**Product**
A six-axis collaborative robot arm with its floor mounting. The customer's own control cabinet drives it.

**Who needs it, and why**
- We sell to a supplier of machine builders, who put the arm into loading and packing cells.
- People work beside it without a fence, so it must stop on contact and leave nothing loose to snag.

**Performance**
- Payload 5 kg, reach 930 mm from the base axis to the tool face.
- 180°/s at every axis; repeatability ±0.1 mm.
- Base turns at least 160° each way, the tool at least 300° each way.
- Two shifts a day, indoors, 5 to 40 °C, IP50.

**Size and mass**
- Shoulder axis 300 mm above the arm's mounting face, to suit existing cells.
- Floor space at most 750 x 750 mm, on concrete, with places beside the arm to bolt trays and stops.
- Arm alone at most 35 kg, so that two fitters can lift it.

**Must connect to**
- Tools to ISO 9409-1-50-4-M6, with 24 V at 0.5 A, one input and one output near the tool.
- Cabinet: 48 V, 15 A continuous and 30 A for two seconds, CAN, two safe-stop lines and a battery-backed rescue line. Heavy-duty connector, size 10B. Power at most 760 W continuous.

**Safety and service**
- Holds any pose when power fails. No single shorted switch may keep a brake open at a stop.
- A trapped person can be freed without drive power.
- Electronics, encoders and brakes are changed on site with the arm standing.

**Volume, cost and maker**
- 400 a year.
- Buying price at most €9,000 without cabinet.
- Maker: a precision machine shop with assembly benches. Product-specific tooling at most €80,000 in all; two fitters per arm, no assembly line.

# The design

**1. The shoulder decides the size of everything**

The worst static case is the arm stretched level with 5 kg at the tool. The lever from the shoulder (J2) is 493 + 328 + 98 = 919 mm, so the payload takes 5 x 9.81 x 0.919 = 45 N m. With the arm's own weight I estimate 123 N m. A size 32 strain-wave reducer is rated at 130 N m and peaks at 265 N m. That leaves 7 N m, so every kilogram beyond the shoulder has to earn its place.

**2. Roll at the elbow, not a third pitch axis at the wrist**

Three parallel axes would put J4's drive at the far end of the forearm, about 250 mm further out. At some 2.3 kg that costs 2.3 x 9.81 x 0.25 = 6 N m, nearly all that the shoulder has left. So J4 sits at the elbow and rolls the forearm. J5 pitches the wrist and J6 turns the tool.

The upper arm stands 177 mm beside the base axis, and the forearm comes back 143 mm. An elbow in one plane would fold into the upper arm. Here the 116 mm J4 barrel passes the 112 mm tube flange with 143 − 58 − 56 = 29 mm between them.

**3. Three drive sizes**

One size throughout would be simplest to stock. But a large reducer at the elbow weighs 1.36 kg more than the medium one, and 1.36 x 9.81 x 0.493 = 6.6 N m again takes nearly all of the shoulder's margin. A small one, rated at 24 N m, can't hold the elbow's 39.

| Axis | Needed, N m | Reducer rated / peak | Motor at the output, continuous | Brake x 101 |
|---|---|---|---|---|
| J1 | about 73, to bring the stretched arm to 180°/s in 0.5 s (123 / 9.81 x 0.93 x 6.3) | 130 / 265 | 132 | 323 |
| J2 | 123 (estimate) | 130 / 265 | 132 | 323 |
| J3 | 39 (estimate) | 67 / 157 | 87 | 121 |
| J4 | 12, payload and some 2.8 kg of wrist, at most 153 mm off axis | 24 / 54 | 30 | 40 |
| J5 | 7.5, the same at 98 mm | 24 / 54 | 30 | 40 |
| J6 | 4.9, payload 100 mm off centre | 24 / 54 | 30 | 40 |

The motor's figure is the peak torque scaled by the board's continuous current, as 265 x 15 / 30 A = 132 N m at J2. There it only just covers the reducer's rating. The reducer's crossed roller bearing also carries the link, so no joint needs a second main bearing.

**4. One hollow stack, built here**

Complete joint modules would save bench work, but they add another maker's assembly and margin six times over, which the €9,000 price speaks against. I buy reducers, frameless motors, brakes and encoder rings, and build all six joints to one layout.

The wires run through a tube on each axis from J1 to J5, with a 16 mm bore in J1 to J3 and 10 mm in J4 and J5. Outside loops would snag people. No harness passes J6 in the model, so it can turn 360° each way. The tool's wires will have to, as the check below explains.

Each joint has one encoder on the motor and one on the output, read by the same board. Key play of 0.04 mm at a 14 mm radius, divided by 101, moves the tool by 0.026 mm at 930 mm. The output encoder sees that movement.

**5. Contact without force sensors**

Six torque sensors would feel contact more finely, but the price rules them out. The controller compares motor current with the two encoders.

**6. Housings with a slanted mouth**

Two joints meet at right angles, and the screws between them stand inside the second housing. A square-cut barrel would hide them. The J1, J4 and J6 housings are therefore cut obliquely, with notches or gaps in the lip for a straight key. The others share the slant, which lets a key reach the encoder hub's set screw from the side. An ABS cap closes the mouth over a 4 mm foam strip squeezed to 2.8 mm.

Die casting would suit the shape, but six housings and a base need seven dies. At even €20,000 each that is €140,000, against €80,000 for all tooling. Sand casting in A356 with walls of about 4 mm fits the volume.

**7. Tubes between the joints**

The upper tube is 84 mm outside and 78 inside. At J2's peak of 265 N m it sees 265,000 / 14,900 mm³ = 18 N/mm². With J1's peak across it and 2.5 for the notch at the flange, that makes 18 x √2 x 2.5 = 64, against some 95 that 6061-T6 bears in fatigue. The forearm tube is 62 by 56 mm.

**8. Base and floor plate**

Anchoring the base straight to concrete leaves nowhere to bolt trays. So the base stands on a 580 mm square, 15 mm steel plate with spare M10 threads. Four feet carry three M12 anchors each, outside the plate's edge where they can be reached. The base's four M10 screws stand on a 226 mm circle. With the arm over one, and 265 N m doubled for the thrust at shoulder height, it sees 2 x 265 / 0.226 = 2.3 kN, against 9 kN of preload.

**9. Stopping, holding and freeing**

Springs close the brakes. One stop line switches the coil's feed. The other line and the controller switch its return in series, so no single short keeps a brake open. With the rescue line live, a button on each board opens that joint's brake.

**Making**

- Base and housings: A356, sand cast, brought to T6 by the foundry, milled and painted. The base has 1.5° of draft and a single core.
- Caps: ABS, injection moulded with 0.6° of draft. The screw holes are drilled afterwards, so the moulds need no slides.
- Arm tubes: 6061-T6, turned from heavy-wall tube. Cable tubes: the same alloy, turned from drawn tube.
- Output flanges, tool flange, motor cans, end shields and hubs: 6061-T6, turned from bar. On cans, end shields and hubs, the seats that must run true are cut in one chucking.
- Rotor shafts: 42CrMo4, turned, hardened and ground.
- Floor plate and feet: S235, laser cut. Magnetic screens (DC01), setting shims (304) and cable bridges (acetal) are laser cut too.
- Heat blocks: sawn 6061-T6 bar.
- Drive boards: FR4, two kinds.
- Bought: reducers, motors, brakes, encoder rings, bearings, seals, connectors, fasteners and the floor stand for service.

**Assembly and service**

1. Build each motor in its can on the bench.
2. Slide motor, reducer and output flange into the housing from the output end.
3. From the cap end add brake, shim, screen, encoders, board and cable bridge. The shim is picked in 0.05 mm steps to set the encoders' air gap.
4. Bolt the J1, J4 and J6 housings, still empty, to their neighbours' outputs, then fill them.
5. Bolt the base under J1, wire it from below and set it on the floor plate. Add upper tube, elbow, forearm tube and wrist.
6. Thread the remaining harnesses, test the brakes and stops, fit the caps, and set the zeros with a gauge pin.

**Check against the brief**

- Payload 5 kg: to be tested. J2 has an estimated 5% in hand at rated torque, with the payload's centre at the tool face; 100 mm further out takes 5 of the 7 N m. Acceleration draws on the peak. The arm's own weight must first be worked out from the model.
- Reach: met, √(919² + 152²) = 931 mm with the wrist's offset turned outward.
- Speed: to be tested at full load. 30 rpm x 101 = 3,030 rpm, or 317 rad/s, is 1% over the motors' rated 3,000, which is no limit. J2's motor takes 30 A for 265 N m, so its back-EMF there peaks at 265 / (101 x 30) x 317 x √(2/3) = 23 V, or some 32 V with 30% lost in the gears, of 48 V supplied. The others have no more.
- Repeatability: to be tested.
- IP50: missed. One of the plate's spare threads opens into the hollow base, and must be left out. The rest is to be tested.
- Contact stop: missed, still to be tested, and unsafe at full speed. One axis then moves the tool at 0.93 x 3.14 = 2.9 m/s, and J2, J3 and J5 together at (0.919 + 0.426 + 0.098) x 3.14 = 4.5 m/s. On the way down, the load leaves J2 only 265 − 123 = 142 N m of its peak torque, which needs at least 0.5 x 73 / 142 = 0.26 s to stop it. Unless a floor scanner, not in the model yet, finds nobody in reach, the controller keeps to a lower speed, set by contact tests. A second processor that can stop the arm must monitor that speed. How it reads the joints apart from the controller, and how it drops the stop lines, has still to be worked out.
- Two shifts, at 5 to 40 °C: to be tested. Thermistors cut the motors back when hot. The reducers' life under the cell's loads has still to be worked out.
- Travel: met at the base, with 180°. The tool turns 360° in the model, but must still be shown to keep 300° once its socket's wires pass through J6. There are no hard stops. At most forearm rolls the wrist meets the upper arm in the last 15° of the elbow's fold, so the controller has to refuse those poses.
- Shoulder height: met, 300 mm.
- Floor space: met, 656 x 656 mm over the feet.
- Trays and stops: met by some 28 spare M10 threads clear of the base and its plug.
- Arm mass: met by estimate, 73 kg in all less 45 kg of plate and feet = 28 kg.
- Tool face: met, with four M6 on 50 mm, a 63 mm boss and a 31.5 mm recess. The 24 V at 0.5 A, input and output are met at the J6 socket, which has to move.
- Nothing loose to snag: missed at the tool, met for the arm's own wiring. The M8 tool socket sits on the J6 housing, so the tool's lead runs outside and needs slack to turn. The socket must move to the tool flange, on a boss because the rim is too low for it, with its wires through J6's tube. That tube ends 1 mm under the tool's recess, too close for the wires to turn outward. So a thicker flange and the wires' way through it have to be worked out, and the reach with them. The wires' twist has to be tested, and may cost some of the 360°.
- Cabinet connection: met. Seven of the connector's ten 16 A poles are used, and 30 A for two seconds warms the AWG16 wires by some 6 K.
- Power: to be tested. The supply gives 48 x 15 = 720 W, but all six axes at rated torque and full speed would take 399 x 3.14 = 1,250 W plus losses, so the controller spreads the moves to stay within the supply.
- Holding without power: met by calculation. Every brake exceeds its static load.
- Single shorted switch: met by the circuit. At every reset the controller also checks the brake's switches for a short.
- Rescue: missed. A cap with three screws must come off first, and the arm must be supported. The button must work from outside the closed cap, and open the brake in short pulses, so that the arm sinks only in steps if it slips. A sealed pusher in each cap, in line with the board's button and clear of the wires, has still to be worked out, and so has the circuit for the pulses. Tests must then show that a helper can lift the arm off a person meanwhile, with 123 / 0.92 = 134 N at the tool plus the gears' friction.
- Site service: met for boards, encoders and brakes, but the arm must be supported while a brake is out. A floor stand, adjustable in height and strapped to upper arm or forearm, belongs with it but isn't drawn yet. It is needed because a dead brake can lock its joint with the arm stretched out past the plate. A reducer or motor change parts the arm at that joint.
- Price, tooling and bench time: not costed. Quotes and a trial build by two fitters must settle them before release. Shared joint layout, sand castings, slide-free moulds and sensing without torque sensors serve them.

The model that follows doesn't yet have the second processor, the tool socket on its flange, the floor stand for service, or the rescue button that works in pulses through the closed cap. All four hold up its release, and so do the contact tests that set the lower speed and the rescue tests, because without them people can be hurt.

design.py (build123d, millimetres) builds the pieces and their assembly, and ends with product, the parts list, where each made piece names the folder of its shop programs. Its other words: bodies: what moves as one, the first standing still; joins: how the copies of a body hold; joints: a tree, each at 0 in the pose drawn; couples: gears, screws, belts and cables; order: each copy with the way it comes from, and how far; show: about six seconds of the product at work; stands: false if it is held, hung or bolted down; mounted: what a wall, door or bench holds; yearly: how many are made in a year; spec: the ratings, loads, sizes and flows of such a product; drives: what moves each axis; tools: tool points with their payload; unit: two parts of one bought reducer or screw; harnesses: wires and cables with their ends, holds and runs, cut to length; tolerances: datums, sizes and fits that matter, by piece. Part 1 of 3:

FILE: design.py
"""Six-axis collaborative arm, 5 kg payload, 930 mm reach, on its floor plate."""
import math
from collections import defaultdict
from dataclasses import dataclass, replace
from functools import cache

from build123d import *


# ---------------------------------------------------------------- links and pose
SHOULDER_HEIGHT = 300  # mounting face to J2
UPPER_ARM = 493  # J2 to J3
FOREARM = 328  # J3 to J5
BASE_TURN = -20  # the base on its plate
POSE = {"J1": 110, "J2": 0, "J3": 24, "J4": 20, "J5": 17, "J6": 0}
TRAVEL = {"J1": (-180, 180), "J2": (-90, 90), "J3": (-70, 240), "J4": (-180, 180), "J5": (-180, 180), "J6": (-360, 360)}
SPEED = 180
PAYLOAD = 5
VOLTS, RAIL_AMPS, WRIST_AMPS = 48, 15, 5
WRIST_FUSE = 7
TOOL_VOLTS, TOOL_AMPS = 24, 0.5

# ---------------------------------------------------------------- threads and fits
PITCH = {3: 0.5, 4: 0.7, 5: 0.8, 6: 1, 8: 1.25, 10: 1.5, 12: 1.75}
CLEAR = {3: 3.4, 4: 4.5, 5: 5.5, 6: 6.6, 8: 9, 10: 11, 12: 14}
COUNTERBORE = {3: 6, 4: 8, 5: 10, 6: 11, 8: 14, 10: 20}
HEAD = {3: 5.5, 4: 7, 5: 8.5, 6: 10, 8: 13, 10: 16}
KEY = {3: 2.5, 4: 3, 5: 4, 6: 5, 8: 6, 10: 8}
WASHER = {5: (10, 1), 6: (12, 1.6)}  # captive, under heads that bear on a casting
DOWEL_LENGTH = {3: 8, 4: 10, 8: 20}
SLIP, WIDE_SLIP = 0.04, 0.1  # off a pilot, and off the widest ones
FLAT_PLAY = 0.06  # off the width across a rotor shaft's ground flats
KEYWAY_GRIP, KEYWAY_PLAY = 0.01, 0.04  # of a parallel key in its shaft (P9), and at most in its hub (JS9)
LINK_PLAY = 0.06  # off a pilot between two links: it takes up the scatter of the dowel's distance
PILOT_POSITION, DOWEL_POSITION = 0.035, 0.025  # their zones in such a face
BOND = 0.05  # off a bonded seat
BEARING_PLAY = 0.02  # of an encoder's hub or bearing, which slides on or is set in retaining compound
FLOAT = 0.01  # of the rear rotor bearing in its seat, H6
PRESS = 0.01  # of the rotor's journals (k5), and of the front bearing in its seat (N6)
SHIELD_GRIP = 0.02  # of an end shield in its register, H6/n5 and both gauged, so never loose; its screws hold it
TIGHT = 0.04  # of a cable tube in its flange, H7/s6
REGISTER = 0.01  # off the pilot that centres a motor in its reducer, h6
SEAL_GRIP = (0.2, 0.3)  # of a shaft seal in its seat, and of its lip on the shaft
SEAL_LEAD = 25  # degrees of the cone that opens a seal's lip, ISO 6194-1
EDGE = 0.5  # lead-in chamfer, and the break on edges that a hand meets
SPIGOT = 3  # length of a pilot
JOINT_GAP = 1  # between a housing and its output flange
ZERO_PIN, ZERO_DEPTH, ZERO_LENGTH = 8, 0.6, 7  # at a joint's zero, a gauge pin lies in the grooves of housing and flange


@dataclass(frozen=True)
class Link:
    """A bolted face between two links: pilot, bolt circle and one dowel at 0 degrees."""
    pilot: float
    pcd: float
    m: int
    length: int  # of the screws
    grip: float  # metal under their heads
    pin: int
    angles: tuple = tuple(22.5 + 45 * k for k in range(8))
    wider: tuple = (0, ())  # a second bolt circle, and its angles

    bolts = property(lambda link: polar(link.pcd, link.angles) + polar(*link.wider))


def both_ways(*angles):
    return tuple(side * angle for side in (1, -1) for angle in angles)


# Screws inside the J1 and J6 housings stand where a straight key reaches them over the far rim, beside or over the finished drive.
LARGE_LINK = Link(32, 76, 6, 16, 7.5, 4, tuple(range(-162, 180, 36)))
SHOULDER_LINK = replace(LARGE_LINK, pcd=112, angles=both_ways(86.5), wider=(122, both_ways(7, 59, 72)))
ELBOW_LINK = Link(32, 58, 5, 16, 8.5, 4, both_ways(26, 64, 102, 140))
WRIST_LINK = Link(22, 58, 5, 16, 6.5, 3, both_ways(69, 97), (76, both_ways(9)))
UPPER_LINK = Link(84, 100, 6, 20, 11, 4, tuple(90 * k + a for k in range(4) for a in (-15, 15)))
ROLL_LINK = Link(57, 82, 4, 16, 8, 3)
FORE_LINK = Link(62, 74, 4, 16, 8, 3)

# ---------------------------------------------------------------- drives
# z runs from the reducer's seat toward the cap.
RATIO = 101  # flexspline held, circular spline driven
CAN_FLANGE = 4
CAN_WALL = 6
CAN_HUB = 11.5  # reaches into the flexspline
CAN_PILOT = 2  # in the bore of the flexspline's brim
CAN_PIN = 3  # clocks the can in its housing
BEARING_W = 7
BEARING_FACE, BEARING_RECESS = 2.5, 0.3  # a rotor bearing's seals are so much smaller than the bearing, and lie so deep under its faces
FRONT_SEAT = CAN_FLANGE - BEARING_W  # the can's shoulder for the front bearing
SEAL_SEAT = FRONT_SEAT - 2.5  # mouth of the shaft seal's bore; the bearing's circlip turns between the two
GROOVE_PLAY = 0.1  # a circlip's groove is so much wider than the clip, DIN 471
KEYWAY_END = 0.2  # a shaft's keyway is so much longer than its key
SHIELD_T = 4
SHIELD_SPIGOT = 3
SHIELD_STEP = 0.5  # its register is so much wider than the stator, and stays free of glue
SHIELD_HUB = 10
ROTOR_OVERHANG = 2
AIR_GAP = 0.6
COLLAR, TUBE_COLLAR = 1.5, 1  # shoulder of a bonded rotor, and of a cable tube
NOSE_STAND = 1.5  # the rotor shaft ends this far beyond its nose seal
SPLINE_PILOT = 2
LEAD_SLOT = (14, 10)  # wide, deep
LEAD_CORNER = 5  # of the leads' notch in a bulkhead
SHIM_T = 1  # between brake and screen; picked for each joint from 0.3 to 1.7, in steps of 0.05
SCREEN_T = 3
SCREEN_BORE = 35
BRAKE_ANGLES = (90, 210, 330)
BRAKE_DISC = (2.1, 5.1)
PILLAR_PCD = 68
PILLAR_ANGLES = (30, 150, 270)
PILLAR, TALL_PILLAR, PILLAR_THREAD = 18, 25, 6
STUD = {PILLAR: 3, TALL_PILLAR: 6}  # into the screen, and through the board into the pillar under it
BOARD_T = 1.6
READ_GAP = 1.4  # board to encoder rings; the readers are 0.9 high
NONIUS_GAP = 3.6  # from a ring's master track in to its nonius track
MOTOR_POLES, OUTPUT_POLES = (64, 1.28), (32, 1.5)  # pairs and width on the master track, as the iC-MU and the iC-MU150 read them
MOTOR_READER, OUTPUT_READER = (pairs * width / math.pi - NONIUS_GAP / 2 for pairs, width in (MOTOR_POLES, OUTPUT_POLES))  # radius of each chip's middle
MOTOR_RING, MOTOR_RING_T = (41, 56), 2.5
OUTPUT_RING_D, OUTPUT_RING_T = 35, 2
HUB_FOOT, HUB_BEARING, HUB_DISC = -17.5, -11.5, -8.5  # the encoder hub, from the reading face
HUB_SCREW, RING_SCREW, SET_SCREW = -14.5, -4.8, 4  # heights of the two M3 set screws, and their length
KEY_SLOT = 8  # in the housing's lip, for their key
TUBE_BEARING_W, TUBE_STAND, TUBE_NOSE = 4, 5, 3.5  # the cable tube ends this far over the board, and beyond its seat
HEAT_BLOCK, HEAT_BLOCK_Y, HEAT_SCREW = (25, 8), -42.5, 35  # from the power stage of a heavy board down to the end shield
HEAT_SPOTS = [(side * 8, HEAT_BLOCK_Y) for side in (1, -1)]
HEAT_GRIP = HEAT_SCREW - SHIELD_T + 0.5
PAD_T, PAD_ROOM = 2, 1.5  # the soft gap pad on that block
BRIDGE_W, BRIDGE_EYE, BRIDGE_T = 10, 8, 4
TIE_X, TIE_HOLES = {"tube": -7, "branch": 15}, 7  # two ties on the bridge, each through a pair of holes
POWER, SIGNALS = ("GND", "+48V"), ("STO1", "CANH", "CANL", "RESCUE", "STO2")  # pins of the bus's two kinds of plug
TOOL_LINES = ("+24V", "TOOL_IN", "GND", "TOOL_OUT")  # pins of the tool socket, M8 to IEC 61076-2-104


@dataclass(frozen=True)
class Board:
    name: str
    d: float
    bore: float
    notches: tuple  # cable ways past it: angle, inner radius, width


HEAVY_BOARD = Board("Heavy drive board", 96, 19.5, ((0, 36, 14), (180, 38, 18)))
WRIST_BOARD = Board("Drive board", 76, 14, ((0, 30, 12), (180, 31, 16)))


@dataclass(frozen=True)
class WaveSpring:
    """Stock preload washer for a bearing's bore, with three waves."""
    outside: float
    inside: float
    sheet: float
    free: float
    fitted: float
    newtons: float


@dataclass(frozen=True)
class Shafting:
    """What sits along a rotor shaft."""
    name: str
    bearing: str
    journal: float
    bearing_d: float
    seal_d: float
    drive_d: float  # seats of the wave generator and the brake disc
    flats: float
    groove: tuple  # DIN 471: diameter, clip thickness
    journal_groove: tuple  # the same, at the front bearing
    nose: float
    nose_tip: float  # small end of its cone
    nose_seal: tuple  # outside, width
    bore: float
    tube: tuple  # outside, inside
    tube_end: tuple  # diameter of both ends, length of the seat in the flange
    tube_bearing: tuple  # number, outside
    brake: tuple  # diameter, length, bolt circle
    brake_screw: int  # length
    board: Board
    spring: WaveSpring
    grams: dict


HEAVY = Shafting("Heavy", "6806", 30, 42, 37, 28, 26, (26.6, 1.5), (28.6, 1.5), 25, 22.5, (32, 4), 21, (20, 16), (18, 9), ("6704", 27), (70, 18, 64), 28, HEAVY_BOARD,
                 WaveSpring(41.6, 35, 0.5, 4, 2, 75), dict(bearing=25, tube_bearing=6, brake=340, disc=30, ring=21, spring=1.6, clip=3.2))
LIGHT = Shafting("Light", "6804", 20, 32, 26, 18, 16.5, (17, 1.2), (19, 1.2), 16, 14, (22, 3), 13, (12, 10), (11.8, 6), ("6701", 18), (49, 13, 42), 22, WRIST_BOARD,
                 WaveSpring(31.6, 26.4, 0.4, 3, 1.6, 50), dict(bearing=18, tube_bearing=3, brake=115, disc=12, ring=19, spring=0.7, clip=1.3))
SEAL_W = 4


@dataclass(frozen=True, eq=False)
class Drive:
    """One size of joint drive: hat-type strain wave unit and frameless motor."""
    name: str
    shaft: Shafting
    size: int
    flange_d: float
    pcd: float
    m: int
    screws: tuple  # lengths: through the outer ring, into the circular spline
    ring_l: float  # outer ring with the flexspline's brim
    length: float
    spline_d: float
    out_pcd: float
    out_start: float  # angle of the first of the circular spline's sixteen threads
    flex_d: float
    wave_w: float
    key: tuple  # DIN 6885 A, in a size that the hollow shaft's wall takes: width and height, length
    keyways: tuple  # their depths in the shaft and in the wave generator
    o_rings: tuple  # bore at the brim, bore at the circular spline, cord
    out_t: float  # output flange
    seat_bore: float  # the housing's bulkhead
    seat_t: float
    lead_notch: tuple  # in it, for the stator's leads and their plug: width, outer radius; the large bore has room without one
    stator_d: float
    stack: float
    winding: float  # height of an end winding
    gap_d: float
    rotor_bore: float
    rotor_seat: float  # on the shaft; a hub makes up the rest
    stack_z: float
    can_end: float
    motor_nm: float
    amps: float  # the drive's limit without end
    rated: float
    peak: float
    brake: tuple  # name, N m, watts
    grams: dict

    wave_z = property(lambda d: 3 - d.length)
    key_seat = property(lambda d: Plane((0, d.shaft.drive_d / 2 - d.keyways[0], d.wave_z + d.wave_w / 2), x_dir=(0, 0, 1), z_dir=(0, 1, 0)))
    bearing_z = property(lambda d: d.back - SHIELD_HUB)
    back = property(lambda d: d.can_end + SHIELD_T)
    rotor_z = property(lambda d: (d.stack_z - ROTOR_OVERHANG, d.stack_z + d.stack + ROTOR_OVERHANG))
    shim_z = property(lambda d: d.back + d.shaft.brake[1])
    screen_z = property(lambda d: d.shim_z + SHIM_T)
    board_z = property(lambda d: d.screen_z + SCREEN_T + PILLAR)
    ring_z = property(lambda d: d.board_z - READ_GAP)
    seal_z = property(lambda d: -d.length - 1 - d.shaft.nose_seal[1])
    nose_z = property(lambda d: d.seal_z - NOSE_STAND)
    face = property(lambda d: -d.length - d.out_t)
    collar_z = property(lambda d: d.nose_z - 1 - TUBE_COLLAR)
    boss_z = property(lambda d: d.collar_z - d.shaft.tube_end[1])
    tube_z = property(lambda d: (d.boss_z - TUBE_NOSE, d.board_z + BOARD_T + TUBE_STAND))
    spline_taps = property(lambda d: polar(d.out_pcd, [d.out_start + 22.5 * k for k in range(16)]))
    can_d = property(lambda d: d.stator_d + 2 * CAN_WALL)
    register_d = property(lambda d: d.stator_d + SHIELD_STEP)


LARGE = Drive("Large", HEAVY, size=32, flange_d=142, pcd=132, m=5, screws=(40, 12), ring_l=28, length=42, spline_d=110,
              out_pcd=100, out_start=11.25, flex_d=83, wave_w=14, key=(3, 12), keyways=(1.8, 1.4), o_rings=(118, 87, 1.5), out_t=11, seat_bore=121, seat_t=10, lead_notch=(),
              stator_d=85, stack=23, winding=5.5, gap_d=63, rotor_bore=51, rotor_seat=33, stack_z=11, can_end=44,
              motor_nm=2.4, amps=15, rated=130, peak=265, brake=("Heavy", 3.2, 12), grams=dict(flex=1190, spline=1080, wave=320, key=0.8, stator=464, rotor=191))
MEDIUM = Drive("Medium", HEAVY, size=25, flange_d=110, pcd=102, m=4, screws=(35, 10), ring_l=24, length=34, spline_d=85,
               out_pcd=77, out_start=0, flex_d=64, wave_w=11, key=(3, 8), keyways=(1.8, 1.4), o_rings=(90, 67, 1.5), out_t=10, seat_bore=93, seat_t=9, lead_notch=(16, 53),
               stator_d=70, stack=18, winding=5, gap_d=51, rotor_bore=40, rotor_seat=40, stack_z=11, can_end=39,
               motor_nm=1.25, amps=10, rated=67, peak=157, brake=("Medium", 1.2, 8), grams=dict(flex=590, spline=500, wave=140, key=0.5, stator=273, rotor=112))
SMALL = Drive("Small", LIGHT, size=17, flange_d=80, pcd=74, m=3, screws=(30, 10), ring_l=20, length=26.5, spline_d=60,
              out_pcd=54, out_start=0, flex_d=43, wave_w=8, key=(2, 6), keyways=(1.2, 1), o_rings=(64, 46, 1), out_t=9.5, seat_bore=66, seat_t=7, lead_notch=(13, 39.5),
              stator_d=50, stack=14, winding=4, gap_d=35, rotor_bore=26, rotor_seat=26, stack_z=10, can_end=33,
              motor_nm=0.42, amps=4.4, rated=24, peak=54, brake=("Light", 0.4, 5), grams=dict(flex=285, spline=220, wave=55, key=0.17, stator=113, rotor=49))

# ---------------------------------------------------------------- housings and caps
# z runs along the joint's axis toward the cap, x along the branch; the origin is where the two meet.
WALL = 4
SPOT_FACE, SPOT_START = 2, 4  # its depth, and how far over the face it starts, to clear fillets and the lip's root
BRANCH_FILLET = 3  # inside, behind its flange
SEAT_PILOT = 4  # the reducer's outer ring sits this deep in the housing
LIP_T, LIP_H, LIP_ROOT = 4.7, 14, 6
LIP_BAND, LIP_RELIEF, LIP_LEAD = 5, 1.5, 1.5  # milled from this height up, cast smaller under it, and chamfered on top
CAP_WALL, CAP_EDGE, CAP_GAP, CAP_PLAY = 2.4, 3.5, 2.8, 0.3
GASKET = (4, 4)  # black sponge strip, wide and high: it fills the gap over the cast rim
CAP_DRAFT = 0.6
CAP_SCREWS, BESIDE_GAPS = (0, 120, 240), (60, 180, 300)  # the second where the lip has gaps
RIM_STEP = 6  # degrees between the points that the lip is led through


@dataclass(frozen=True)
class Cap:
    d: float
    top: float
    seam: tuple  # height of the oblique rim: far side, on the axis, branch side
    screws: tuple = CAP_SCREWS


@dataclass(frozen=True, eq=False)
class Housing:
    drive: Drive
    cap: Cap
    front: float  # output end of the barrel
    nose_d: float
    out_d: float  # of the output flange
    seat: float  # of the reducer
    branch_d: float
    branch: float  # axis to the branch's face
    blend: float
    link: Link
    tapped: bool  # a tube's flange is screwed on from outside; else the screws stand inside
    mark: float  # angle of the zero groove
    spline: tuple = tuple(range(16))  # the circular spline's threads that take a screw
    lip_gap: tuple = ()  # between these angles, on both sides, the lip is left out for the link screws' key

    spline_screws = property(lambda h: [h.drive.spline_taps[k] for k in h.spline])
    face = property(lambda h: h.seat + h.drive.face)
    rim = property(lambda h: h.front - h.seat - JOINT_GAP)  # of the output flange, from the seat
    bulkhead = property(lambda h: (h.seat + CAN_FLANGE, h.seat + CAN_FLANGE + h.drive.seat_t))
    mouth = property(lambda h: max(h.nose_d - 2 * WALL, h.drive.flange_d))
    flange_t = property(lambda h: 3 * h.link.m if h.tapped else h.link.grip + SPOT_FACE)


BASE_CAP = Cap(148, 103, (-32, 28, 78), BESIDE_GAPS)
SHOULDER_CAP = Cap(148, 82, (-22, 21, 65))
ELBOW_CAP = Cap(116, 113, (16, 41, 66))
ROLL_CAP = Cap(116, 80, (-30, 32, 62))
WRIST_CAP = Cap(96, 79, (-20, 16, 51), BESIDE_GAPS)
EVERY_OTHER = both_ways(1, 3, 5, 7)

HOUSINGS = {
    "J1": Housing(LARGE, BASE_CAP, -77, 148, 148, -47, 144, 77, 2.5, SHOULDER_LINK, False, 270, lip_gap=(90, 138)),
    "J2": Housing(LARGE, SHOULDER_CAP, -77, 148, 148, -47, 112, 94, 5, UPPER_LINK, True, 90),
    "J3": Housing(MEDIUM, ELBOW_CAP, -62, 116, 116, -39, 112, 74, 4, UPPER_LINK, True, 270),
    "J4": Housing(SMALL, ROLL_CAP, -104, 98, 96, -81, 112, 60, 1.5, ELBOW_LINK, False, 180, EVERY_OTHER),
    "J5": Housing(SMALL, WRIST_CAP, -55, 96, 96, -32, 84, 68, 5, FORE_LINK, True, 270, both_ways(1, 2, 5, 7)),
    "J6": Housing(SMALL, WRIST_CAP, -80, 96, 92, -47.5, 92, 50, 1.5, WRIST_LINK, False, 90, EVERY_OTHER, (116, 151)),
}
ROLL_TAPER = -60  # the J4 barrel narrows from here on

# ---------------------------------------------------------------- tubes and tool face
UPPER_TUBE = (84, 78)
FORE_TUBE = (62, 56)
UPPER_LENGTH = UPPER_ARM - HOUSINGS["J2"].branch - HOUSINGS["J3"].branch
FORE_LENGTH = FOREARM + HOUSINGS["J4"].face - HOUSINGS["J5"].branch
UPPER_BLENDS, FORE_BLENDS = (3, 3), (6, 2.5)
TOOL_T, TOOL_STEP, TOOL_NECK = 24, 6, 66
TOOL_BOSS, TOOL_RECESS, TOOL_PCD, TOOL_M, TOOL_PIN = 63, 31.5, 50, 6, 6  # ISO 9409-1-50-4-M6
TOOL_RECESS_DEPTH = 6
PLUG_HEAD, PLUG_ROOM = (14, 1), 22  # the blanking plug lies on the cable tube's end, under the recess
TOOL_SOCKET_FACE = Plane((0, WRIST_CAP.d / 2 - 0.7, -7), x_dir=(0, 0, 1), z_dir=(0, 1, 0))  # on the +y side of the J6 barrel
TOOL_SOCKET_THREAD, TOOL_SOCKET_TAIL, TOOL_SOCKET_SEAT = (10, 0.75), 9, 15

# ---------------------------------------------------------------- base and floor plate
BASE_H = SHOULDER_HEIGHT + HOUSINGS["J1"].face
BASE_D, BASE_WAIST, BASE_RIM, BASE_SOLE = 250, 193, 8, 7
BASE_PCD, BASE_M, BASE_PAD, RECESS_W = 226, 10, 10, 26
BASE_PIN = 8
BASE_SLOT = (BASE_PIN + 2, BASE_PIN + SLIP)  # long, wide: it points at the first dowel, so the second only clocks the base
CAST_DRAFT = 1.5
BOX_W, BOX_H, BOX_END, BOX_END_T = 78, 138, 145, 7
SOCKET_Z = 80
SOCKET_SCREWS, SOCKET_WINDOW = (32, 83), (35, 66)  # heavy-duty connector, size 10B
SOCKET_BODY, SOCKET_FLANGE, SOCKET_H, HOOD_H = (43, 73), (43, 93, 5), 29, 55
SOCKET_TAIL, WINDOW_CORNER = 12, 5.5
EARTH_AT, EARTH_RING_T, LOCK_WASHER = (28, 122, 22), 0.8, (4.1, 7.6, 0.9)
TIE_MOUNT_AT, TIE_MOUNT_T, TIE_MOUNT_H, TIE_MOUNT_REACH = (-42, 78, 70), 2, 7, 11  # its screw; the saddle stands nearer the axis
GLAND_H, ARM_CABLE_D, ARM_CABLE_END = 22, 13, (-60, 715)
PLATE, PLATE_T, PLATE_CENTRE = 580, 15, (30, 35)
FOOT, FOOT_T, FOOT_AT, ANCHOR_AT = 116, 12, 270, 39
CORNER_AT, CORNER_PITCH, CORNER_M, CORNER_SINK = 244, 34, 8, 9
PLATE_HOLES = ((CORNER_AT, CORNER_AT), (192, 258))  # in each quarter
PLATE_HOLE_D = 15
PLATE_THREADS = ((183, 226), (143, 197), (167, 160), (126, 153), (155, 127), (132, 110), (57, 166), (60, 135))  # spare holes
FLOOR = FOOT_T + PLATE_T
QUARTERS = ((1, 1), (-1, 1), (-1, -1), (1, -1))
ANCHORS = [(i * ANCHOR_AT, j * ANCHOR_AT) for i, j in QUARTERS if i + j >= 0]

UP = (Align.CENTER, Align.CENTER, Align.MIN)
DOWN = (Align.CENTER, Align.CENTER, Align.MAX)


# ================================================================ features
def slope(degrees):
    return math.tan(math.radians(degrees))


def polar(pcd, angles):
    return [(pcd / 2 * math.cos(math.radians(a)), pcd / 2 * math.sin(math.radians(a))) for a in angles]


def bolt_circle(pcd, count):
    return polar(pcd, [(k + 0.5) * 360 / count for k in range(count)])


def level(z, way=1):
    """The face at z that looks up (1) or down (-1)."""
    return Plane((0, 0, z), x_dir=(1, 0, 0), z_dir=(0, 0, way))


def stepped(start, steps, inside=False, edge=EDGE):
    """A turned outline (radius, z) from steps (diameter, up to z), with its outer corners chamfered."""
    way, line, z0 = (-1 if inside else 1), [], start
    for k, (d, z1) in enumerate(steps):
        rises = [way * (d - steps[n][0]) / 2 if 0 <= n < len(steps) else 2 * edge for n in (k - 1, k + 1)]
        low, high = (min(edge, round(0.6 * rise, 1)) for rise in rises)
        line += [(d / 2 - way * low, z0), (d / 2, z0 + low)] if low > 0 else [(d / 2, z0)]
        line += [(d / 2, z1 - high), (d / 2 - way * high, z1)] if high > 0 else [(d / 2, z1)]
        z0 = z1
    return line


def half_section(outer, inner=None):
    """The sketch between two outlines that a revolve about Z takes."""
    with BuildSketch(Plane.XZ) as section:
        Polygon(*outer, *reversed(inner or [(0, outer[0][1]), (0, outer[-1][1])]), align=None)
    return section.sketch


def ring_section(inside, outside, z0, z1, edge=0.3):
    return half_section(stepped(z0, [(outside, z1)], edge=edge), stepped(z0, [(inside, z1)], True, edge))


@dataclass(frozen=True)
class Holes:
    """Like holes that go into a face: "drill", "tap", "ream", or "sink" with a flat bottom."""
    kind: str
    d: float
    face: Plane
    spots: list
    depth: float
    blind: bool = False
    point: int = 140  # of the drill
    fine: float = 0  # pitch, if it isn't the coarse one
    edge: float = 0  # chamfer of a mouth that lies open to the hand

    pitch = property(lambda h: h.fine or PITCH.get(h.d, 0))
    core = property(lambda h: h.d - {"tap": h.pitch, "ream": 0.1}.get(h.kind, 0))
    run_on = property(lambda h: {"tap": 1.5 * h.pitch, "ream": 0.6}.get(h.kind, 0))


def drill(*patterns):
    """Cuts the holes from the part that is being built."""
    for holes in patterns:
        with Locations(*[holes.face.location * Pos(*spot) for spot in holes.spots]):
            Cylinder(holes.d / 2, holes.depth, align=DOWN, mode=Mode.SUBTRACT)
            if holes.blind and holes.run_on:
                Cylinder(holes.core / 2, holes.depth + holes.run_on, align=DOWN, mode=Mode.SUBTRACT)
            if holes.edge:
                Cone(holes.d / 2, holes.d / 2 + holes.edge, holes.edge, align=DOWN, mode=Mode.SUBTRACT)


def dowel_depth(d):
    return DOWEL_LENGTH[d] / 2 + 0.3


def dowel_holes(d, face, spots):
    """Blind on both sides of a joint, so that the dowel is shut in."""
    return Holes("ream", d, face, spots, dowel_depth(d), True)


def zero_spot(h, angle):
    """Where the gauge pin's axis lies: on one radius for both grooves, so a housing that is wider than its flange has the deeper one."""
    return polar(h.out_d + ZERO_PIN - 2 * ZERO_DEPTH, [angle])[0]


def far_side(radius, z):
    """The face that looks toward -x, where the rim is lowest."""
    return Plane((-radius, 0, z), x_dir=(0, 0, 1), z_dir=(-1, 0, 0))


def twists(pose):
    """How far each output is turned in its housing."""
    return {"J1": 180 - pose["J1"], "J2": pose["J2"], "J3": pose["J3"] - 90, "J4": 180 - pose["J4"], "J5": -pose["J5"], "J6": -pose["J6"]}


def flatted_bore(shaft, z):
    """The section of a hub that two flats drive."""
    with BuildSketch(level(z)) as bore:
        Circle(shaft.drive_d / 2)
        Rectangle(shaft.drive_d + 2, shaft.flats, mode=Mode.INTERSECT)
    return bore.sketch


# ================================================================ floor plate and base
def in_quarters(spots):
    return [(i * x, j * y) for i, j in QUARTERS for x, y in spots]


CORNER_SCREWS = [(CORNER_AT + i * CORNER_PITCH / 2, CORNER_AT + j * CORNER_PITCH / 2) for i, j in QUARTERS]
BASE_BOLTS, BASE_PINS = bolt_circle(BASE_PCD, 4), polar(BASE_PCD, (0, 180))


def plate_holes():
    top = level(PLATE_T)
    under_base = Plane(Pos(-PLATE_CENTRE[0], -PLATE_CENTRE[1], PLATE_T) * Rot(0, 0, BASE_TURN))
    return [Holes("drill", CLEAR[CORNER_M], top, in_quarters(CORNER_SCREWS), PLATE_T),
            Holes("sink", COUNTERBORE[CORNER_M], top, in_quarters(CORNER_SCREWS), CORNER_SINK, True, edge=EDGE),
            Holes("tap", BASE_M, top, in_quarters(PLATE_THREADS), PLATE_T, edge=EDGE),
            Holes("tap", BASE_M, under_base, BASE_BOLTS, PLATE_T),
            dowel_holes(BASE_PIN, under_base, BASE_PINS)]


def plate_blank():
    with BuildSketch() as blank:
        RectangleRounded(PLATE, PLATE, 4)
        with Locations(*in_quarters(PLATE_HOLES)):
            Circle(PLATE_HOLE_D / 2, mode=Mode.SUBTRACT)
    return blank.sketch


def make_floor_plate():
    with BuildPart() as plate:
        extrude(plate_blank(), PLATE_T)
        under, *_, top = plate.faces().sort_by(Axis.Z)
        chamfer([*top.edges(), *under.outer_wire().edges()], EDGE)
        drill(*plate_holes())
    return plate.part


def foot_holes():
    return [Holes("tap", CORNER_M, level(FOOT_T), [(x - FOOT_AT, y - FOOT_AT) for x, y in CORNER_SCREWS], FOOT_T)]


def foot_blank():
    with BuildSketch() as blank:
        RectangleRounded(FOOT, FOOT, 10)
        with Locations(*ANCHORS):
            Circle(CLEAR[12] / 2, mode=Mode.SUBTRACT)
    return blank.sketch


def make_foot():
    with BuildPart() as foot:
        extrude(foot_blank(), FOOT_T)
        drill(*foot_holes())
    return foot.part


SOCKET_FACE = Plane((0, BOX_END, SOCKET_Z), x_dir=(1, 0, 0), z_dir=(0, 1, 0))
SOCKET_SPOTS = [(i * SOCKET_SCREWS[0] / 2, j * SOCKET_SCREWS[1] / 2) for i, j in QUARTERS]


def base_holes():
    """By the side that they are cut from."""
    link, top_t = LARGE_LINK, LARGE_LINK.grip + SPOT_FACE
    bolts = link.bolts
    return {"sole": [Holes("drill", CLEAR[BASE_M], level(0, -1), BASE_BOLTS, BASE_PAD + SPOT_FACE),
                     dowel_holes(BASE_PIN, level(0, -1), BASE_PINS[:1]),
                     *[Holes("tap", 4, level(z, -1), [(x, -y)], 10, True) for x, y, z in (EARTH_AT, TIE_MOUNT_AT)],
                     Holes("sink", WASHER[link.m][0] + 1, level(BASE_H - top_t, -1), bolts, SPOT_FACE, True)],
            "top": [Holes("drill", CLEAR[link.m], level(BASE_H), bolts, top_t),
                    dowel_holes(link.pin, level(BASE_H), polar(link.pcd, [0])),
                    Holes("sink", COUNTERBORE[BASE_M], level(BASE_PAD + SPOT_FACE), BASE_BOLTS, SPOT_FACE, True)],
            "socket": [Holes("tap", 4, SOCKET_FACE, SOCKET_SPOTS, BOX_END_T + BOX_H * slope(CAST_DRAFT))]}


def drafted_box(width, end, z0, z1, radius, end_draft):
    """The connector box, or the room in it: from the base's axis out to y = end at z0."""
    with BuildPart() as box:
        for z in (z0, z1):
            with BuildSketch(level(z)):
                Rectangle(width - 2 * z * slope(CAST_DRAFT), end - (z - z0) * slope(end_draft), align=(Align.CENTER, Align.MIN))
        loft(ruled=True)
        fillet(box.edges().group_by(Axis.Z)[-1].sort_by(SortBy.LENGTH)[-2:], radius)
    return box.part


def base_room(stock=0):
    """What the core takes from the bell and its box."""
    foot, neck, lean = BASE_D / 2, BASE_CAP.d / 2, slope(CAST_DRAFT)
    ceiling = BASE_H - LARGE_LINK.grip - SPOT_FACE
    with BuildPart() as room:
        with BuildSketch(Plane.XZ):
            with BuildLine():
                flare = ThreePointArc((foot - BASE_SOLE - 0.5, 2 * BASE_RIM), (BASE_WAIST / 2 - WALL - 0.2, BASE_H / 2), (neck - WALL + 1.2, ceiling))
                Polyline(flare @ 1, (0, ceiling), (0, -stock - 1), (foot - BASE_SOLE + (stock + 1) / 32, -stock - 1), flare @ 0)
            make_face()
        revolve(axis=Axis.Z)
        fillet(room.edges().group_by(Axis.Z)[-1], 4)
        add(drafted_box(BOX_W - 2 * WALL, BOX_END - BOX_END_T + (stock + 1) * lean, -stock - 1, BOX_H - WALL, 3, CAST_DRAFT))
        for spots, radius, high in ((BASE_BOLTS, RECESS_W / 2 + WALL, BOX_H), (BASE_PINS, BASE_PIN, 22)):  # walls of the recesses, bosses of the dowels
            with Locations(*[(x, y, -5) for x, y in spots]):
                Cone(radius, radius + high * lean, high, align=UP, mode=Mode.SUBTRACT)
        with BuildSketch(level(EARTH_AT[2])):  # lug for the earth screw
            with Locations((EARTH_AT[0] + 6, EARTH_AT[1])):
                SlotCenterToCenter(12, 12)
        extrude(amount=14, taper=-CAST_DRAFT, mode=Mode.SUBTRACT)
        with BuildSketch(level(TIE_MOUNT_AT[2])):  # lug for the tie mount
            SlotCenterPoint(Vector(TIE_MOUNT_AT[:2]) * 1.15, TIE_MOUNT_AT[:2], 9)
        extrude(amount=14, taper=-CAST_DRAFT, mode=Mode.SUBTRACT)
    return room.part


def base_skin(stock=0):
    """The flared bell with its box; stock lies on the sole, the top and the socket's face."""
    foot, neck, lean = BASE_D / 2, BASE_CAP.d / 2, slope(CAST_DRAFT)
    with BuildPart() as recess:
        for z in (0, BOX_H):
            with BuildSketch(level(BASE_PAD + SPOT_FACE + z)):
                with Locations((BASE_PCD / 2 + RECESS_W / 2, 0)):
                    SlotCenterToCenter(RECESS_W, RECESS_W + 2 * z * lean)
        loft(ruled=True)
    with BuildPart() as base:
        with BuildSketch(Plane.XZ):
            with BuildLine():
                flare = ThreePointArc((foot - BASE_RIM * lean, BASE_RIM), (BASE_WAIST / 2, BASE_H / 2), (neck, BASE_H))
                crown = [(neck - stock * lean, BASE_H + stock)] if stock else []
                Polyline(flare @ 1, *crown, (0, BASE_H + stock), (0, -stock), (foot + stock * lean, -stock), flare @ 0)
            make_face()
        revolve(axis=Axis.Z)
        add(drafted_box(BOX_W, BOX_END + (stock + BOX_H * lean if stock else 0), -stock, BOX_H, 4, CAST_DRAFT if stock else 0))
        with PolarLocations(0, 4, 45):
            add(recess.part, mode=Mode.SUBTRACT)
    return base.part


def pilot_bore(d, depth):
    """A bore below z = 0, with its lead-in."""
    with BuildPart() as bore:
        revolve(half_section([(d / 2, -depth), (d / 2, -EDGE), (d / 2 + EDGE, 0)]), Axis.Z)
    return bore.part


def milled_faces(skin):
    """The base's sole, top and socket face."""
    sole, *_, top = skin.faces().sort_by(Axis.Z)
    return sole, top, skin.faces().sort_by(Axis.Y)[-1]


def make_base():
    with BuildPart() as base:
        add(base_skin())
        chamfer([edge for face in milled_faces(base) for edge in face.edges()], EDGE)
        add(base_room(), mode=Mode.SUBTRACT)
        with BuildSketch(), Locations(BASE_PINS[1]):
            SlotOverall(*BASE_SLOT)
        extrude(amount=dowel_depth(BASE_PIN), mode=Mode.SUBTRACT)
        with Locations(level(BASE_H)):
            add(pilot_bore(LARGE_LINK.pilot, 12), mode=Mode.SUBTRACT)
        with BuildSketch(SOCKET_FACE):
            RectangleRounded(*SOCKET_WINDOW, WINDOW_CORNER)
        extrude(amount=-BOX_END_T - WALL, mode=Mode.SUBTRACT)
        for patterns in base_holes().values():
            drill(*patterns)
    return base.part


# ================================================================ housings and caps
def seam_arc(cap, lift=0):
    """The oblique rim from the side; on the far side it runs out level."""
    r = cap.d / 2
    return Edge.make_three_point_arc(*[(x, z + lift) for x, z in zip((-0.88 * r, 0, r + 1), cap.seam)])


def over_seam(cap, lift=0, reach=200):
    """All that lies on the cap's side of the rim."""
    arc = seam_arc(cap, lift)
    with BuildPart() as over:
        with BuildSketch(Plane.XZ):
            with BuildLine():
                add(arc)
                Polyline(arc @ 1, (reach, (arc @ 1).Y), (reach, reach), (-reach, reach), (-reach, (arc @ 0).Y), arc @ 0)
            make_face()
        extrude(amount=reach, both=True)
    return over.part


def cap_radius(cap, z):
    return cap.d / 2 - (z - cap.seam[0]) * slope(CAP_DRAFT)


def cap_body(cap, inset=0):
    """The cap's drafted outside, or what lies inset within it."""
    low, top = cap.seam[0] - 2 * LIP_ROOT, cap.top - inset
    with BuildPart() as body:
        revolve(half_section([(cap_radius(cap, z) - inset, z) for z in (low, top)]), Axis.Z)
        fillet(body.edges().group_by(Axis.Z)[-1], CAP_EDGE - inset)
    return body.part


def rim_height(cap, angle):
    """Under the middle of the cap's wall, that far round from the branch."""
    arc, x = seam_arc(cap), polar(cap.d - CAP_WALL, [angle])[0][0]
    rise = math.sqrt(arc.radius ** 2 - (max(x, (arc @ 0).X) - arc.arc_center.X) ** 2)
    return arc.arc_center.Y + math.copysign(rise, cap.seam[1] - arc.arc_center.Y)


def rim_point(cap, angle, inset, lift):
    """So far in from the cap's outside, and so far over the rim."""
    z = rim_height(cap, angle) + lift
    return (*polar(2 * (cap_radius(cap, z) - inset), [angle])[0], z)


def along_rim(cap, corners):
    """A section with these corners (inset, lift), led all round the rim."""
    rails = [Edge.make_spline([rim_point(cap, angle, *corner) for angle in range(90, 450, RIM_STEP)], periodic=True, parameters=list(range(360 // RIM_STEP + 1)))
             for corner in corners]
    return Solid(Shell([Face.make_surface_from_curves(a, b) for a, b in zip(rails, rails[1:] + rails[:1])]))


def lip_outside(cap, stock=0):
    """Neck, milled band and lead-in."""
    band, neck = CAP_WALL + CAP_PLAY, CAP_WALL + CAP_PLAY + LIP_RELIEF
    return along_rim(cap, [(neck, -LIP_H), (neck, LIP_BAND - LIP_RELIEF), (band - stock, LIP_BAND + stock), (band - stock, LIP_H - LIP_LEAD - stock),
                           (band + LIP_LEAD, LIP_H), (neck + LIP_T + 1, LIP_H), (neck + LIP_T + 1, -LIP_H)])


def cap_screw_faces(cap):
    """Where each cap screw's head bears; the normal looks outward."""
    heads = [rim_point(cap, angle, 0, (LIP_BAND + LIP_H - LIP_LEAD) / 2) for angle in cap.screws]
    return [Plane((x, y, z), x_dir=(0, 0, 1), z_dir=(x, y, 0)) for x, y, z in heads]


def cap_holes(cap):
    return [Holes("drill", CLEAR[3], face.offset(0.1), [(0, 0)], CAP_WALL + 0.5) for face in cap_screw_faces(cap)]


def joint_cap(cap):
    with BuildPart() as shell:
        add(cap_body(cap))
        add(cap_body(cap, CAP_WALL), mode=Mode.SUBTRACT)
        add(over_seam(cap, CAP_GAP), mode=Mode.INTERSECT)
        drill(*cap_holes(cap))
    return shell.part


def branch_face(h, depth=0):
    return Plane((h.branch - depth, 0, 0), x_dir=(0, 0, 1), z_dir=(1, 0, 0))


@cache
def housing_skin(h):
    """Barrel and branch, blended, up to the top of the lip."""
    r, top = h.cap.d / 2, h.cap.seam[2] + LIP_H + 2
    nose = [(h.nose_d / 2, h.front), (r, ROLL_TAPER)] if h.nose_d < h.cap.d else [(r, h.front)]
    with BuildPart() as skin:
        revolve(Rot(0, 0, 180) * half_section([*nose, (r, top)]), Axis.Z)
        with Locations(branch_face(h)):
            Cylinder(h.branch_d / 2, h.branch, align=DOWN)
        fillet([e for e in skin.edges() if e.geom_type not in (GeomType.LINE, GeomType.CIRCLE)], h.blend)
    return skin.part


@cache
def housing_room(h, stock=0):
    """What the core takes: the inside of barrel and branch, and all that lies over the rim and its lip."""
    cap, d, r = h.cap, h.drive, h.cap.d / 2
    (z0, z1), top = h.bulkhead, cap.seam[2] + LIP_H + 4
    lip_bore = cap_radius(cap, top) - CAP_WALL - CAP_PLAY - LIP_T
    with BuildPart() as lip:
        add(lip_outside(cap, stock))
        with BuildPart():  # its root in the wall
            revolve(ring_section(2 * lip_bore - 6, cap.d - WALL, z1, top, 0), Axis.Z)
            add(over_seam(cap), mode=Mode.SUBTRACT)
        revolve(ring_section(2 * lip_bore, cap.d, z1, top, 0), Axis.Z, mode=Mode.INTERSECT)
        add(over_seam(cap, -LIP_ROOT), mode=Mode.INTERSECT)
    with BuildPart() as branch:
        with Locations(branch_face(h, h.flange_t)):
            Cylinder(h.branch_d / 2 - WALL, h.branch - h.flange_t, align=DOWN)
        fillet(branch.edges().group_by(Axis.X)[-1], BRANCH_FILLET)
        if h.tapped:
            with Locations(branch_face(h)):
                Cylinder(h.link.pilot / 2 - 3, h.branch, align=DOWN)
        split(bisect_by=level(z1 + 0.5))
    with BuildPart() as room:
        with Locations(level(z1)):
            Cylinder(r + 3, top - z1, align=UP)
        add(over_seam(cap), mode=Mode.INTERSECT)
        cone = [(r - WALL - (r - h.nose_d / 2) * (z1 - ROLL_TAPER) / (h.front - ROLL_TAPER), z1), (r - WALL, ROLL_TAPER)] if h.nose_d < cap.d else [(r - WALL, z1)]
        relief = [(h.mouth / 2, h.seat - SEAT_PILOT), (d.flange_d / 2, h.seat - SEAT_PILOT)] if h.mouth > d.flange_d else []
        bores = [(h.mouth / 2, h.front - 1), *relief, (d.flange_d / 2, z0), (d.seat_bore / 2, z0)]
        revolve(half_section([*[(x - stock, z - stock) for x, z in bores], (d.seat_bore / 2 - stock, z1), *cone, (r - WALL, top)]), Axis.Z)
        if not h.tapped:  # the branch's flange stands a little into the barrel
            with BuildPart(mode=Mode.SUBTRACT):
                with Locations(branch_face(h)):
                    Cylinder(h.branch_d / 2 - 1, h.flange_t, align=DOWN)
                split(bisect_by=level(z1))
        add(branch.part)
        add(lip.part, mode=Mode.SUBTRACT)
        if h.tapped:
            with Locations(branch_face(h, -stock - 1)):
                Cylinder(h.link.pilot / 2 - 3, h.branch + stock - r, align=DOWN)
    return room.part


def lip_notches(h):
    """Ways through the far side of the lip for the link screws' driver and the set screws' key; the core takes them too."""
    r, link = h.cap.d / 2, h.link
    drivers = [] if h.tapped or h.lip_gap else [(z, y, WASHER[link.m][0] + 2.4) for z, y in link.bolts]
    with BuildPart() as notches:
        with BuildSketch(far_side(r / 2, 0)):
            for z, y, width in (*drivers, (h.seat + h.drive.ring_z + HUB_SCREW + 1, 0, KEY_SLOT)):
                SlotCenterPoint((z + 20, y), (z, y), width)
        extrude(amount=r / 2)
        if h.lip_gap:
            with BuildSketch(level(h.front)):
                Polygon(*polar(3 * r, h.lip_gap), *reversed(polar(r / 2, h.lip_gap)), align=None)
                mirror(about=Plane.XZ)
            extrude(amount=h.cap.top - h.front, dir=(0, 0, 1))
        revolve(ring_section(r, h.cap.d - EDGE, h.bulkhead[1] + EDGE, h.cap.seam[2], 0), Axis.Z, mode=Mode.INTERSECT)
        with BuildPart(mode=Mode.SUBTRACT):  # the wall stays whole
            revolve(ring_section(h.cap.d - 2 * WALL, h.cap.d, h.front, h.cap.top, 0), Axis.Z)
            add(over_seam(h.cap), mode=Mode.SUBTRACT)
    return notches.part


def lead_notch(d, z):
    """On the far side, in line with the slot in the motor can."""
    wide, reach = d.lead_notch
    with BuildSketch(level(z)) as notch:
        RectangleRounded(reach, wide, LEAD_CORNER, align=(Align.MAX, Align.CENTER))
    return notch.sketch


def housing_holes(h):
    """By the side that they are cut from."""
    d, link, face = h.drive, h.link, branch_face(h)
    bolts, pin = link.bolts, polar(link.pcd, [0])
    seat, threads = level(h.bulkhead[0], -1), bolt_circle(d.pcd, 12)
    covered = threads[5:7] if h is HOUSINGS["J1"] else []  # the lip's root stands over these
    holes = {"front": [Holes("tap", d.m, seat, [spot for spot in threads if spot not in covered], d.seat_t), *[Holes("tap", d.m, seat, covered, d.seat_t + 0.3, True)] * bool(covered)],
             "pin": [dowel_holes(CAN_PIN, seat, polar(d.pcd, [0]))],
             "lip": [Holes("tap", 3, f.offset(0.1 - CAP_WALL), [(0, 0)], LIP_T + 2) for f in cap_screw_faces(h.cap)]}
    if h.tapped:
        holes["branch"] = [Holes("tap", link.m, face, bolts, link.length - link.grip + 1.5, True),
                           dowel_holes(link.pin, face, pin)]
    else:
        inner = Plane((h.branch - h.flange_t - SPOT_START, 0, 0), x_dir=(0, 0, 1), z_dir=(-1, 0, 0))
        holes["branch"] = [Holes("drill", CLEAR[link.m], face, bolts, h.flange_t), dowel_holes(link.pin, face, pin)]
        holes["inside"] = [Holes("sink", WASHER[link.m][0] + 1, inner, bolts, SPOT_START + SPOT_FACE, True)]
    if h is HOUSINGS["J6"]:
        holes["socket"] = [Holes("sink", TOOL_SOCKET_SEAT, TOOL_SOCKET_FACE.offset(1), [(0, 0)], 1, True),
                           Holes("tap", TOOL_SOCKET_THREAD[0], TOOL_SOCKET_FACE, [(0, 0)], WALL, fine=TOOL_SOCKET_THREAD[1])]
    return holes


def housing(h):
    with BuildPart() as shell:
        add(housing_skin(h))
        add(housing_room(h), mode=Mode.SUBTRACT)
        with Locations(level(h.front, -1)):
            add(pilot_bore(h.mouth, 2), mode=Mode.SUBTRACT)
        if h.mouth > h.drive.flange_d:
            with Locations(level(h.seat - SEAT_PILOT, -1)):
                add(pilot_bore(h.drive.flange_d, 2), mode=Mode.SUBTRACT)
        with Locations(level(h.bulkhead[0], -1)):
            add(pilot_bore(h.drive.seat_bore, 2), mode=Mode.SUBTRACT)
        if h.drive.lead_notch:
            extrude(lead_notch(h.drive, h.bulkhead[0]), h.drive.seat_t, mode=Mode.SUBTRACT)
        with Locations(branch_face(h)):
            add(pilot_bore(h.link.pilot, SPIGOT + 1 if h.tapped else h.flange_t), mode=Mode.SUBTRACT)
        with Locations((*zero_spot(h, h.mark), h.front)):
            Cylinder(ZERO_PIN / 2, ZERO_LENGTH, align=UP, mode=Mode.SUBTRACT)
        for patterns in housing_holes(h).values():
            drill(*patterns)
        add(lip_notches(h), mode=Mode.SUBTRACT)
    return shell.part


def make_j1_housing(): return housing(HOUSINGS["J1"])
def make_j2_housing(): return housing(HOUSINGS["J2"])
def make_j3_housing(): return housing(HOUSINGS["J3"])
def make_j4_housing(): return housing(HOUSINGS["J4"])
def make_j5_housing(): return housing(HOUSINGS["J5"])
def make_j6_housing(): return housing(HOUSINGS["J6"])
def make_j1_cap(): return joint_cap(BASE_CAP)
def make_j2_cap(): return joint_cap(SHOULDER_CAP)
def make_j3_cap(): return joint_cap(ELBOW_CAP)
def make_j4_cap(): return joint_cap(ROLL_CAP)
def make_wrist_cap(): return joint_cap(WRIST_CAP)


# ================================================================ arm tubes
def upper_tube_outlines():
    link, flange, end = UPPER_LINK, HOUSINGS["J2"].branch_d, UPPER_LENGTH
    return (stepped(-SPIGOT, [(link.pilot - WIDE_SLIP, 0), (flange, link.grip), (UPPER_TUBE[0], end - link.grip), (flange, end), (link.pilot - WIDE_SLIP, end + SPIGOT)]),
            stepped(-SPIGOT, [(UPPER_TUBE[1], end + SPIGOT)], True))


def forearm_tube_outlines():
    end = FORE_LENGTH
    return (stepped(0, [(HOUSINGS["J4"].out_d, ROLL_LINK.grip), (FORE_TUBE[0], end - FORE_LINK.grip), (HOUSINGS["J5"].branch_d, end), (FORE_LINK.pilot - LINK_PLAY, end + SPIGOT)]),
            stepped(0, [(ROLL_LINK.pilot, SMALL.face - SMALL.boss_z + 1), (FORE_TUBE[1], end + SPIGOT)], True))


def tube_holes(link, face):
    return [Holes("drill", CLEAR[link.m], face, link.bolts, link.grip),
            dowel_holes(link.pin, face, polar(link.pcd, [0]))]


def arm_tube(outlines, outside, length, links, blends):
    with BuildPart() as tube:
        revolve(half_section(*outlines), Axis.Z)
        for z, blend in zip((links[0].grip, length - links[1].grip), blends):
            roots = tube.edges().filter_by(GeomType.CIRCLE).filter_by_position(Axis.Z, z - 0.01, z + 0.01)
            fillet([e for e in roots if abs(e.radius - outside / 2) < 0.01], blend)
        drill(*tube_holes(links[0], level(0, -1)), *tube_holes(links[1], level(length)))
    return tube.part


def make_upper_tube(): return arm_tube(upper_tube_outlines(), UPPER_TUBE[0], UPPER_LENGTH, (UPPER_LINK, UPPER_LINK), UPPER_BLENDS)
def make_forearm_tube(): return arm_tube(forearm_tube_outlines(), FORE_TUBE[0], FORE_LENGTH, (ROLL_LINK, FORE_LINK), FORE_BLENDS)


# ================================================================ output flanges
OUTPUTS = {"Large output flange": (HOUSINGS["J1"], LARGE_LINK), "Shoulder output flange": (HOUSINGS["J2"], SHOULDER_LINK), "Elbow output flange": (HOUSINGS["J3"], ELBOW_LINK),
           "Roll output flange": (HOUSINGS["J4"], ROLL_LINK), "Wrist output flange": (HOUSINGS["J5"], WRIST_LINK)}
POCKET_W, POCKET_FLOOR = 10, 4  # lightening groove of the J1 and J3 flanges

def flange_mark(h):
    """The angle of an output flange's zero groove."""
    return next(h.mark - twist for j, twist in twists(dict.fromkeys(POSE, 0)).items() if HOUSINGS[j] is h)


def reducer_side(d):
    """Bores toward the reducer: tube seat, room for the tube's collar and the shaft's end, seal seat, pilot of the circular spline."""
    s = d.shaft
    return [(s.tube_end[0], d.collar_z), (s.nose + 2, d.seal_z), (s.nose_seal[0], -d.length), (d.spline_d, SPLINE_PILOT - d.length)]


def spline_holes(h, face):
    d, bolts = h.drive, h.spline_screws
    head = d.face + d.m + 0.5
    return [Holes("sink", COUNTERBORE[d.m], level(face, -1), bolts, head - face, True), Holes("drill", CLEAR[d.m], level(head, -1), bolts, -d.length - head)]


def output_outlines(h, link):
    d, rim, outside = h.drive, h.rim, h.out_d
    skirt = [(outside - 4, rim)] if rim > SPLINE_PILOT - d.length else []
    return stepped(d.boss_z, [(link.pilot - LINK_PLAY, d.face), (outside, rim)]), stepped(d.boss_z, reducer_side(d) + skirt, True)


def output_holes(h, link):
    """Threads over the reducer's grease are blind, with 1 mm of floor under a flat-bottomed hole."""
    d, face, bolts = h.drive, level(h.drive.face, -1), link.bolts
    threads = (Holes("tap", link.m, face, bolts, d.out_t + SPLINE_PILOT) if link.pcd > d.out_pcd
               else Holes("tap", link.m, face, bolts, d.out_t - 1 - 1.5 * PITCH[link.m], True, point=180))
    return [*spline_holes(h, d.boss_z if link.pilot > d.flex_d else d.face), threads, dowel_holes(link.pin, face, polar(link.pcd, [0]))]


def output_pocket(d, link):
    """Middle diameter of the lightening groove; a flange with threads out there has none."""
    return d.spline_d + 5 + POCKET_W if link.pcd < d.out_pcd else None


def output_flange(h, link):
    d = h.drive
    with BuildPart() as flange:
        revolve(half_section(*output_outlines(h, link)), Axis.Z)
        if middle := output_pocket(d, link):
            revolve(ring_section(middle - POCKET_W, middle + POCKET_W, d.face + POCKET_FLOOR, 0, 0), Axis.Z, mode=Mode.SUBTRACT)
        with Locations((*zero_spot(h, flange_mark(h)), h.rim)):
            Cylinder(ZERO_PIN / 2, ZERO_LENGTH, align=DOWN, mode=Mode.SUBTRACT)
        drill(*output_holes(h, link))
    return flange.part


def make_large_output_flange(): return output_flange(*OUTPUTS["Large output flange"])
def make_shoulder_output_flange(): return output_flange(*OUTPUTS["Shoulder output flange"])
def make_elbow_output_flange(): return output_flange(*OUTPUTS["Elbow output flange"])
def make_roll_output_flange(): return output_flange(*OUTPUTS["Roll output flange"])
def make_wrist_output_flange(): return output_flange(*OUTPUTS["Wrist output flange"])


TOOL_FACE = -SMALL.length - TOOL_T


def tool_outlines():
    return (stepped(TOOL_FACE, [(TOOL_BOSS - SLIP / 2, TOOL_FACE + TOOL_STEP), (HOUSINGS["J6"].out_d, HOUSINGS["J6"].rim), (TOOL_NECK, SPLINE_PILOT - SMALL.length)]),
            stepped(TOOL_FACE, [(TOOL_RECESS, TOOL_FACE + TOOL_RECESS_DEPTH), (PLUG_ROOM, SMALL.boss_z), *reducer_side(SMALL)], True))


def tool_holes():
    face = level(TOOL_FACE, -1)
    return [*spline_holes(HOUSINGS["J6"], TOOL_FACE), Holes("tap", TOOL_M, face, bolt_circle(TOOL_PCD, 4), 10, True),
            Holes("ream", TOOL_PIN, face, polar(TOOL_PCD, [0]), 7, True)]


def make_tool_flange():
    with BuildPart() as flange:
        revolve(half_section(*tool_outlines()), Axis.Z)
        with Locations(zero_spot(HOUSINGS["J6"], flange_mark(HOUSINGS["J6"]))):
            Cylinder(ZERO_PIN / 2, -TOOL_FACE, align=DOWN, mode=Mode.SUBTRACT)
        drill(*tool_holes())
    return flange.part


# ================================================================ made pieces of the drives
def can_outlines(d):
    """A cone leads the stator from the end shield's register into its own bore."""
    s, cone = d.shaft, d.can_end - SHIELD_SPIGOT - 1
    bores = stepped(-CAN_HUB, [(s.journal + 2, SEAL_SEAT - SEAL_W - 0.5), (s.seal_d, SEAL_SEAT), (s.bearing_d - BEARING_FACE, FRONT_SEAT), (s.bearing_d - PRESS, CAN_FLANGE),
                               (d.stator_d - 2, d.stack_z), (d.stator_d + BOND, cone)], True, 0.3)
    return (stepped(-CAN_HUB, [(s.bearing_d + 6, -CAN_PILOT), (d.spline_d - REGISTER, 0), (d.flange_d - WIDE_SLIP, CAN_FLANGE), (d.can_d, d.can_end)]),
            bores[:-1] + stepped(cone, [(d.register_d, d.can_end)], True, 0.3)[1:])


def shield_screws(d):
    return bolt_circle(d.stator_d + CAN_WALL, 4)


def can_holes(d):
    return {"rear": [Holes("tap", 3, level(d.can_end), shield_screws(d), 7.5, True)],
            "front": [Holes("drill", CLEAR[d.m], level(0, -1), bolt_circle(d.pcd, 12), CAN_FLANGE), Holes("drill", CAN_PIN + 0.3, level(0, -1), polar(d.pcd, [0]), CAN_FLANGE)]}


def motor_can(d):
    with BuildPart() as can:
        revolve(half_section(*can_outlines(d)), Axis.Z)
        with Locations((-d.can_d / 2, 0, d.can_end)):  # way out for the phase leads
            Box(3 * CAN_WALL, *LEAD_SLOT, align=DOWN, mode=Mode.SUBTRACT)
        for patterns in can_holes(d).values():
            drill(*patterns)
    return can.part


def shield_outlines(d):
    """The medium one is wider than its can, as a seat for the heat block."""
    s, outside = d.shaft, d.seat_bore - 0.5 if d is MEDIUM else d.can_d
    return (stepped(d.bearing_z, [(s.bearing_d + 4, d.can_end - SHIELD_SPIGOT), (d.register_d + SHIELD_GRIP, d.can_end), (outside, d.back)]),
            stepped(d.bearing_z, [(s.bearing_d + FLOAT, d.bearing_z + BEARING_W + s.spring.fitted), (s.journal + 4, d.back)], True, 0.3))


def shield_holes(d):
    return [Holes("drill", CLEAR[3], level(d.back), shield_screws(d), SHIELD_T),
            Holes("tap", 3, level(d.back), polar(d.shaft.brake[2], BRAKE_ANGLES) + HEAT_SPOTS * (d.shaft is HEAVY), SHIELD_T + SHIELD_SPIGOT)]


def end_shield(d):
    with BuildPart() as shield:
        revolve(half_section(*shield_outlines(d)), Axis.Z)
        drill(*shield_holes(d))
    return shield.part


def shaft_steps(d):
    """Seal nose, wave generator, seal track, front bearing, collar, rotor, rear bearing, brake disc, encoder hub."""
    s, collar = d.shaft, d.rotor_z[0] - COLLAR * (d.rotor_seat < d.rotor_bore)
    rotor = [(d.rotor_seat - BOND, d.rotor_z[1]), (s.journal + 3, d.bearing_z)] if d.rotor_seat > s.journal + 3 else [(d.rotor_seat - BOND, d.bearing_z)]
    return [(s.nose, -d.length), (s.drive_d - SLIP, d.wave_z + d.wave_w), (s.journal - SLIP, FRONT_SEAT), (s.journal + PRESS, CAN_FLANGE),
            (s.journal + 3, collar - 2), (d.rotor_seat + 3, collar), *rotor, (s.journal + PRESS, d.back), (s.drive_d - SLIP, d.ring_z + HUB_FOOT),
            (s.nose - BEARING_PLAY, d.ring_z + HUB_BEARING - 0.5)]


def shaft_outlines(d, steps=None):
    """The nose ends in a cone, over which its seal goes lip first."""
    steps, drop = steps or shaft_steps(d), (d.shaft.nose - d.shaft.nose_tip) / 2
    cone = [(steps[0][0] / 2 - drop, d.nose_z), (steps[0][0] / 2, d.nose_z + drop / slope(SEAL_LEAD))]
    return cone + stepped(d.nose_z, steps, edge=0.3)[2:], stepped(d.nose_z, [(d.shaft.bore, steps[-1][1])], True, 0.3)


def shaft_flats(d):
    """They drive the brake disc: width across, from, to."""
    return d.shaft.flats - FLAT_PLAY, d.back, d.ring_z + HUB_FOOT


def shaft_grooves(d):
    """For the circlips of the wave generator and the front bearing: diameter, from, to. The second ends under the bearing's corner, so its clip stands close."""
    grooves = (d.shaft.groove, d.wave_z), (d.shaft.journal_groove, FRONT_SEAT + GROOVE_PLAY / 2)
    return [(floor, end - clip - GROOVE_PLAY, end) for (floor, clip), end in grooves]
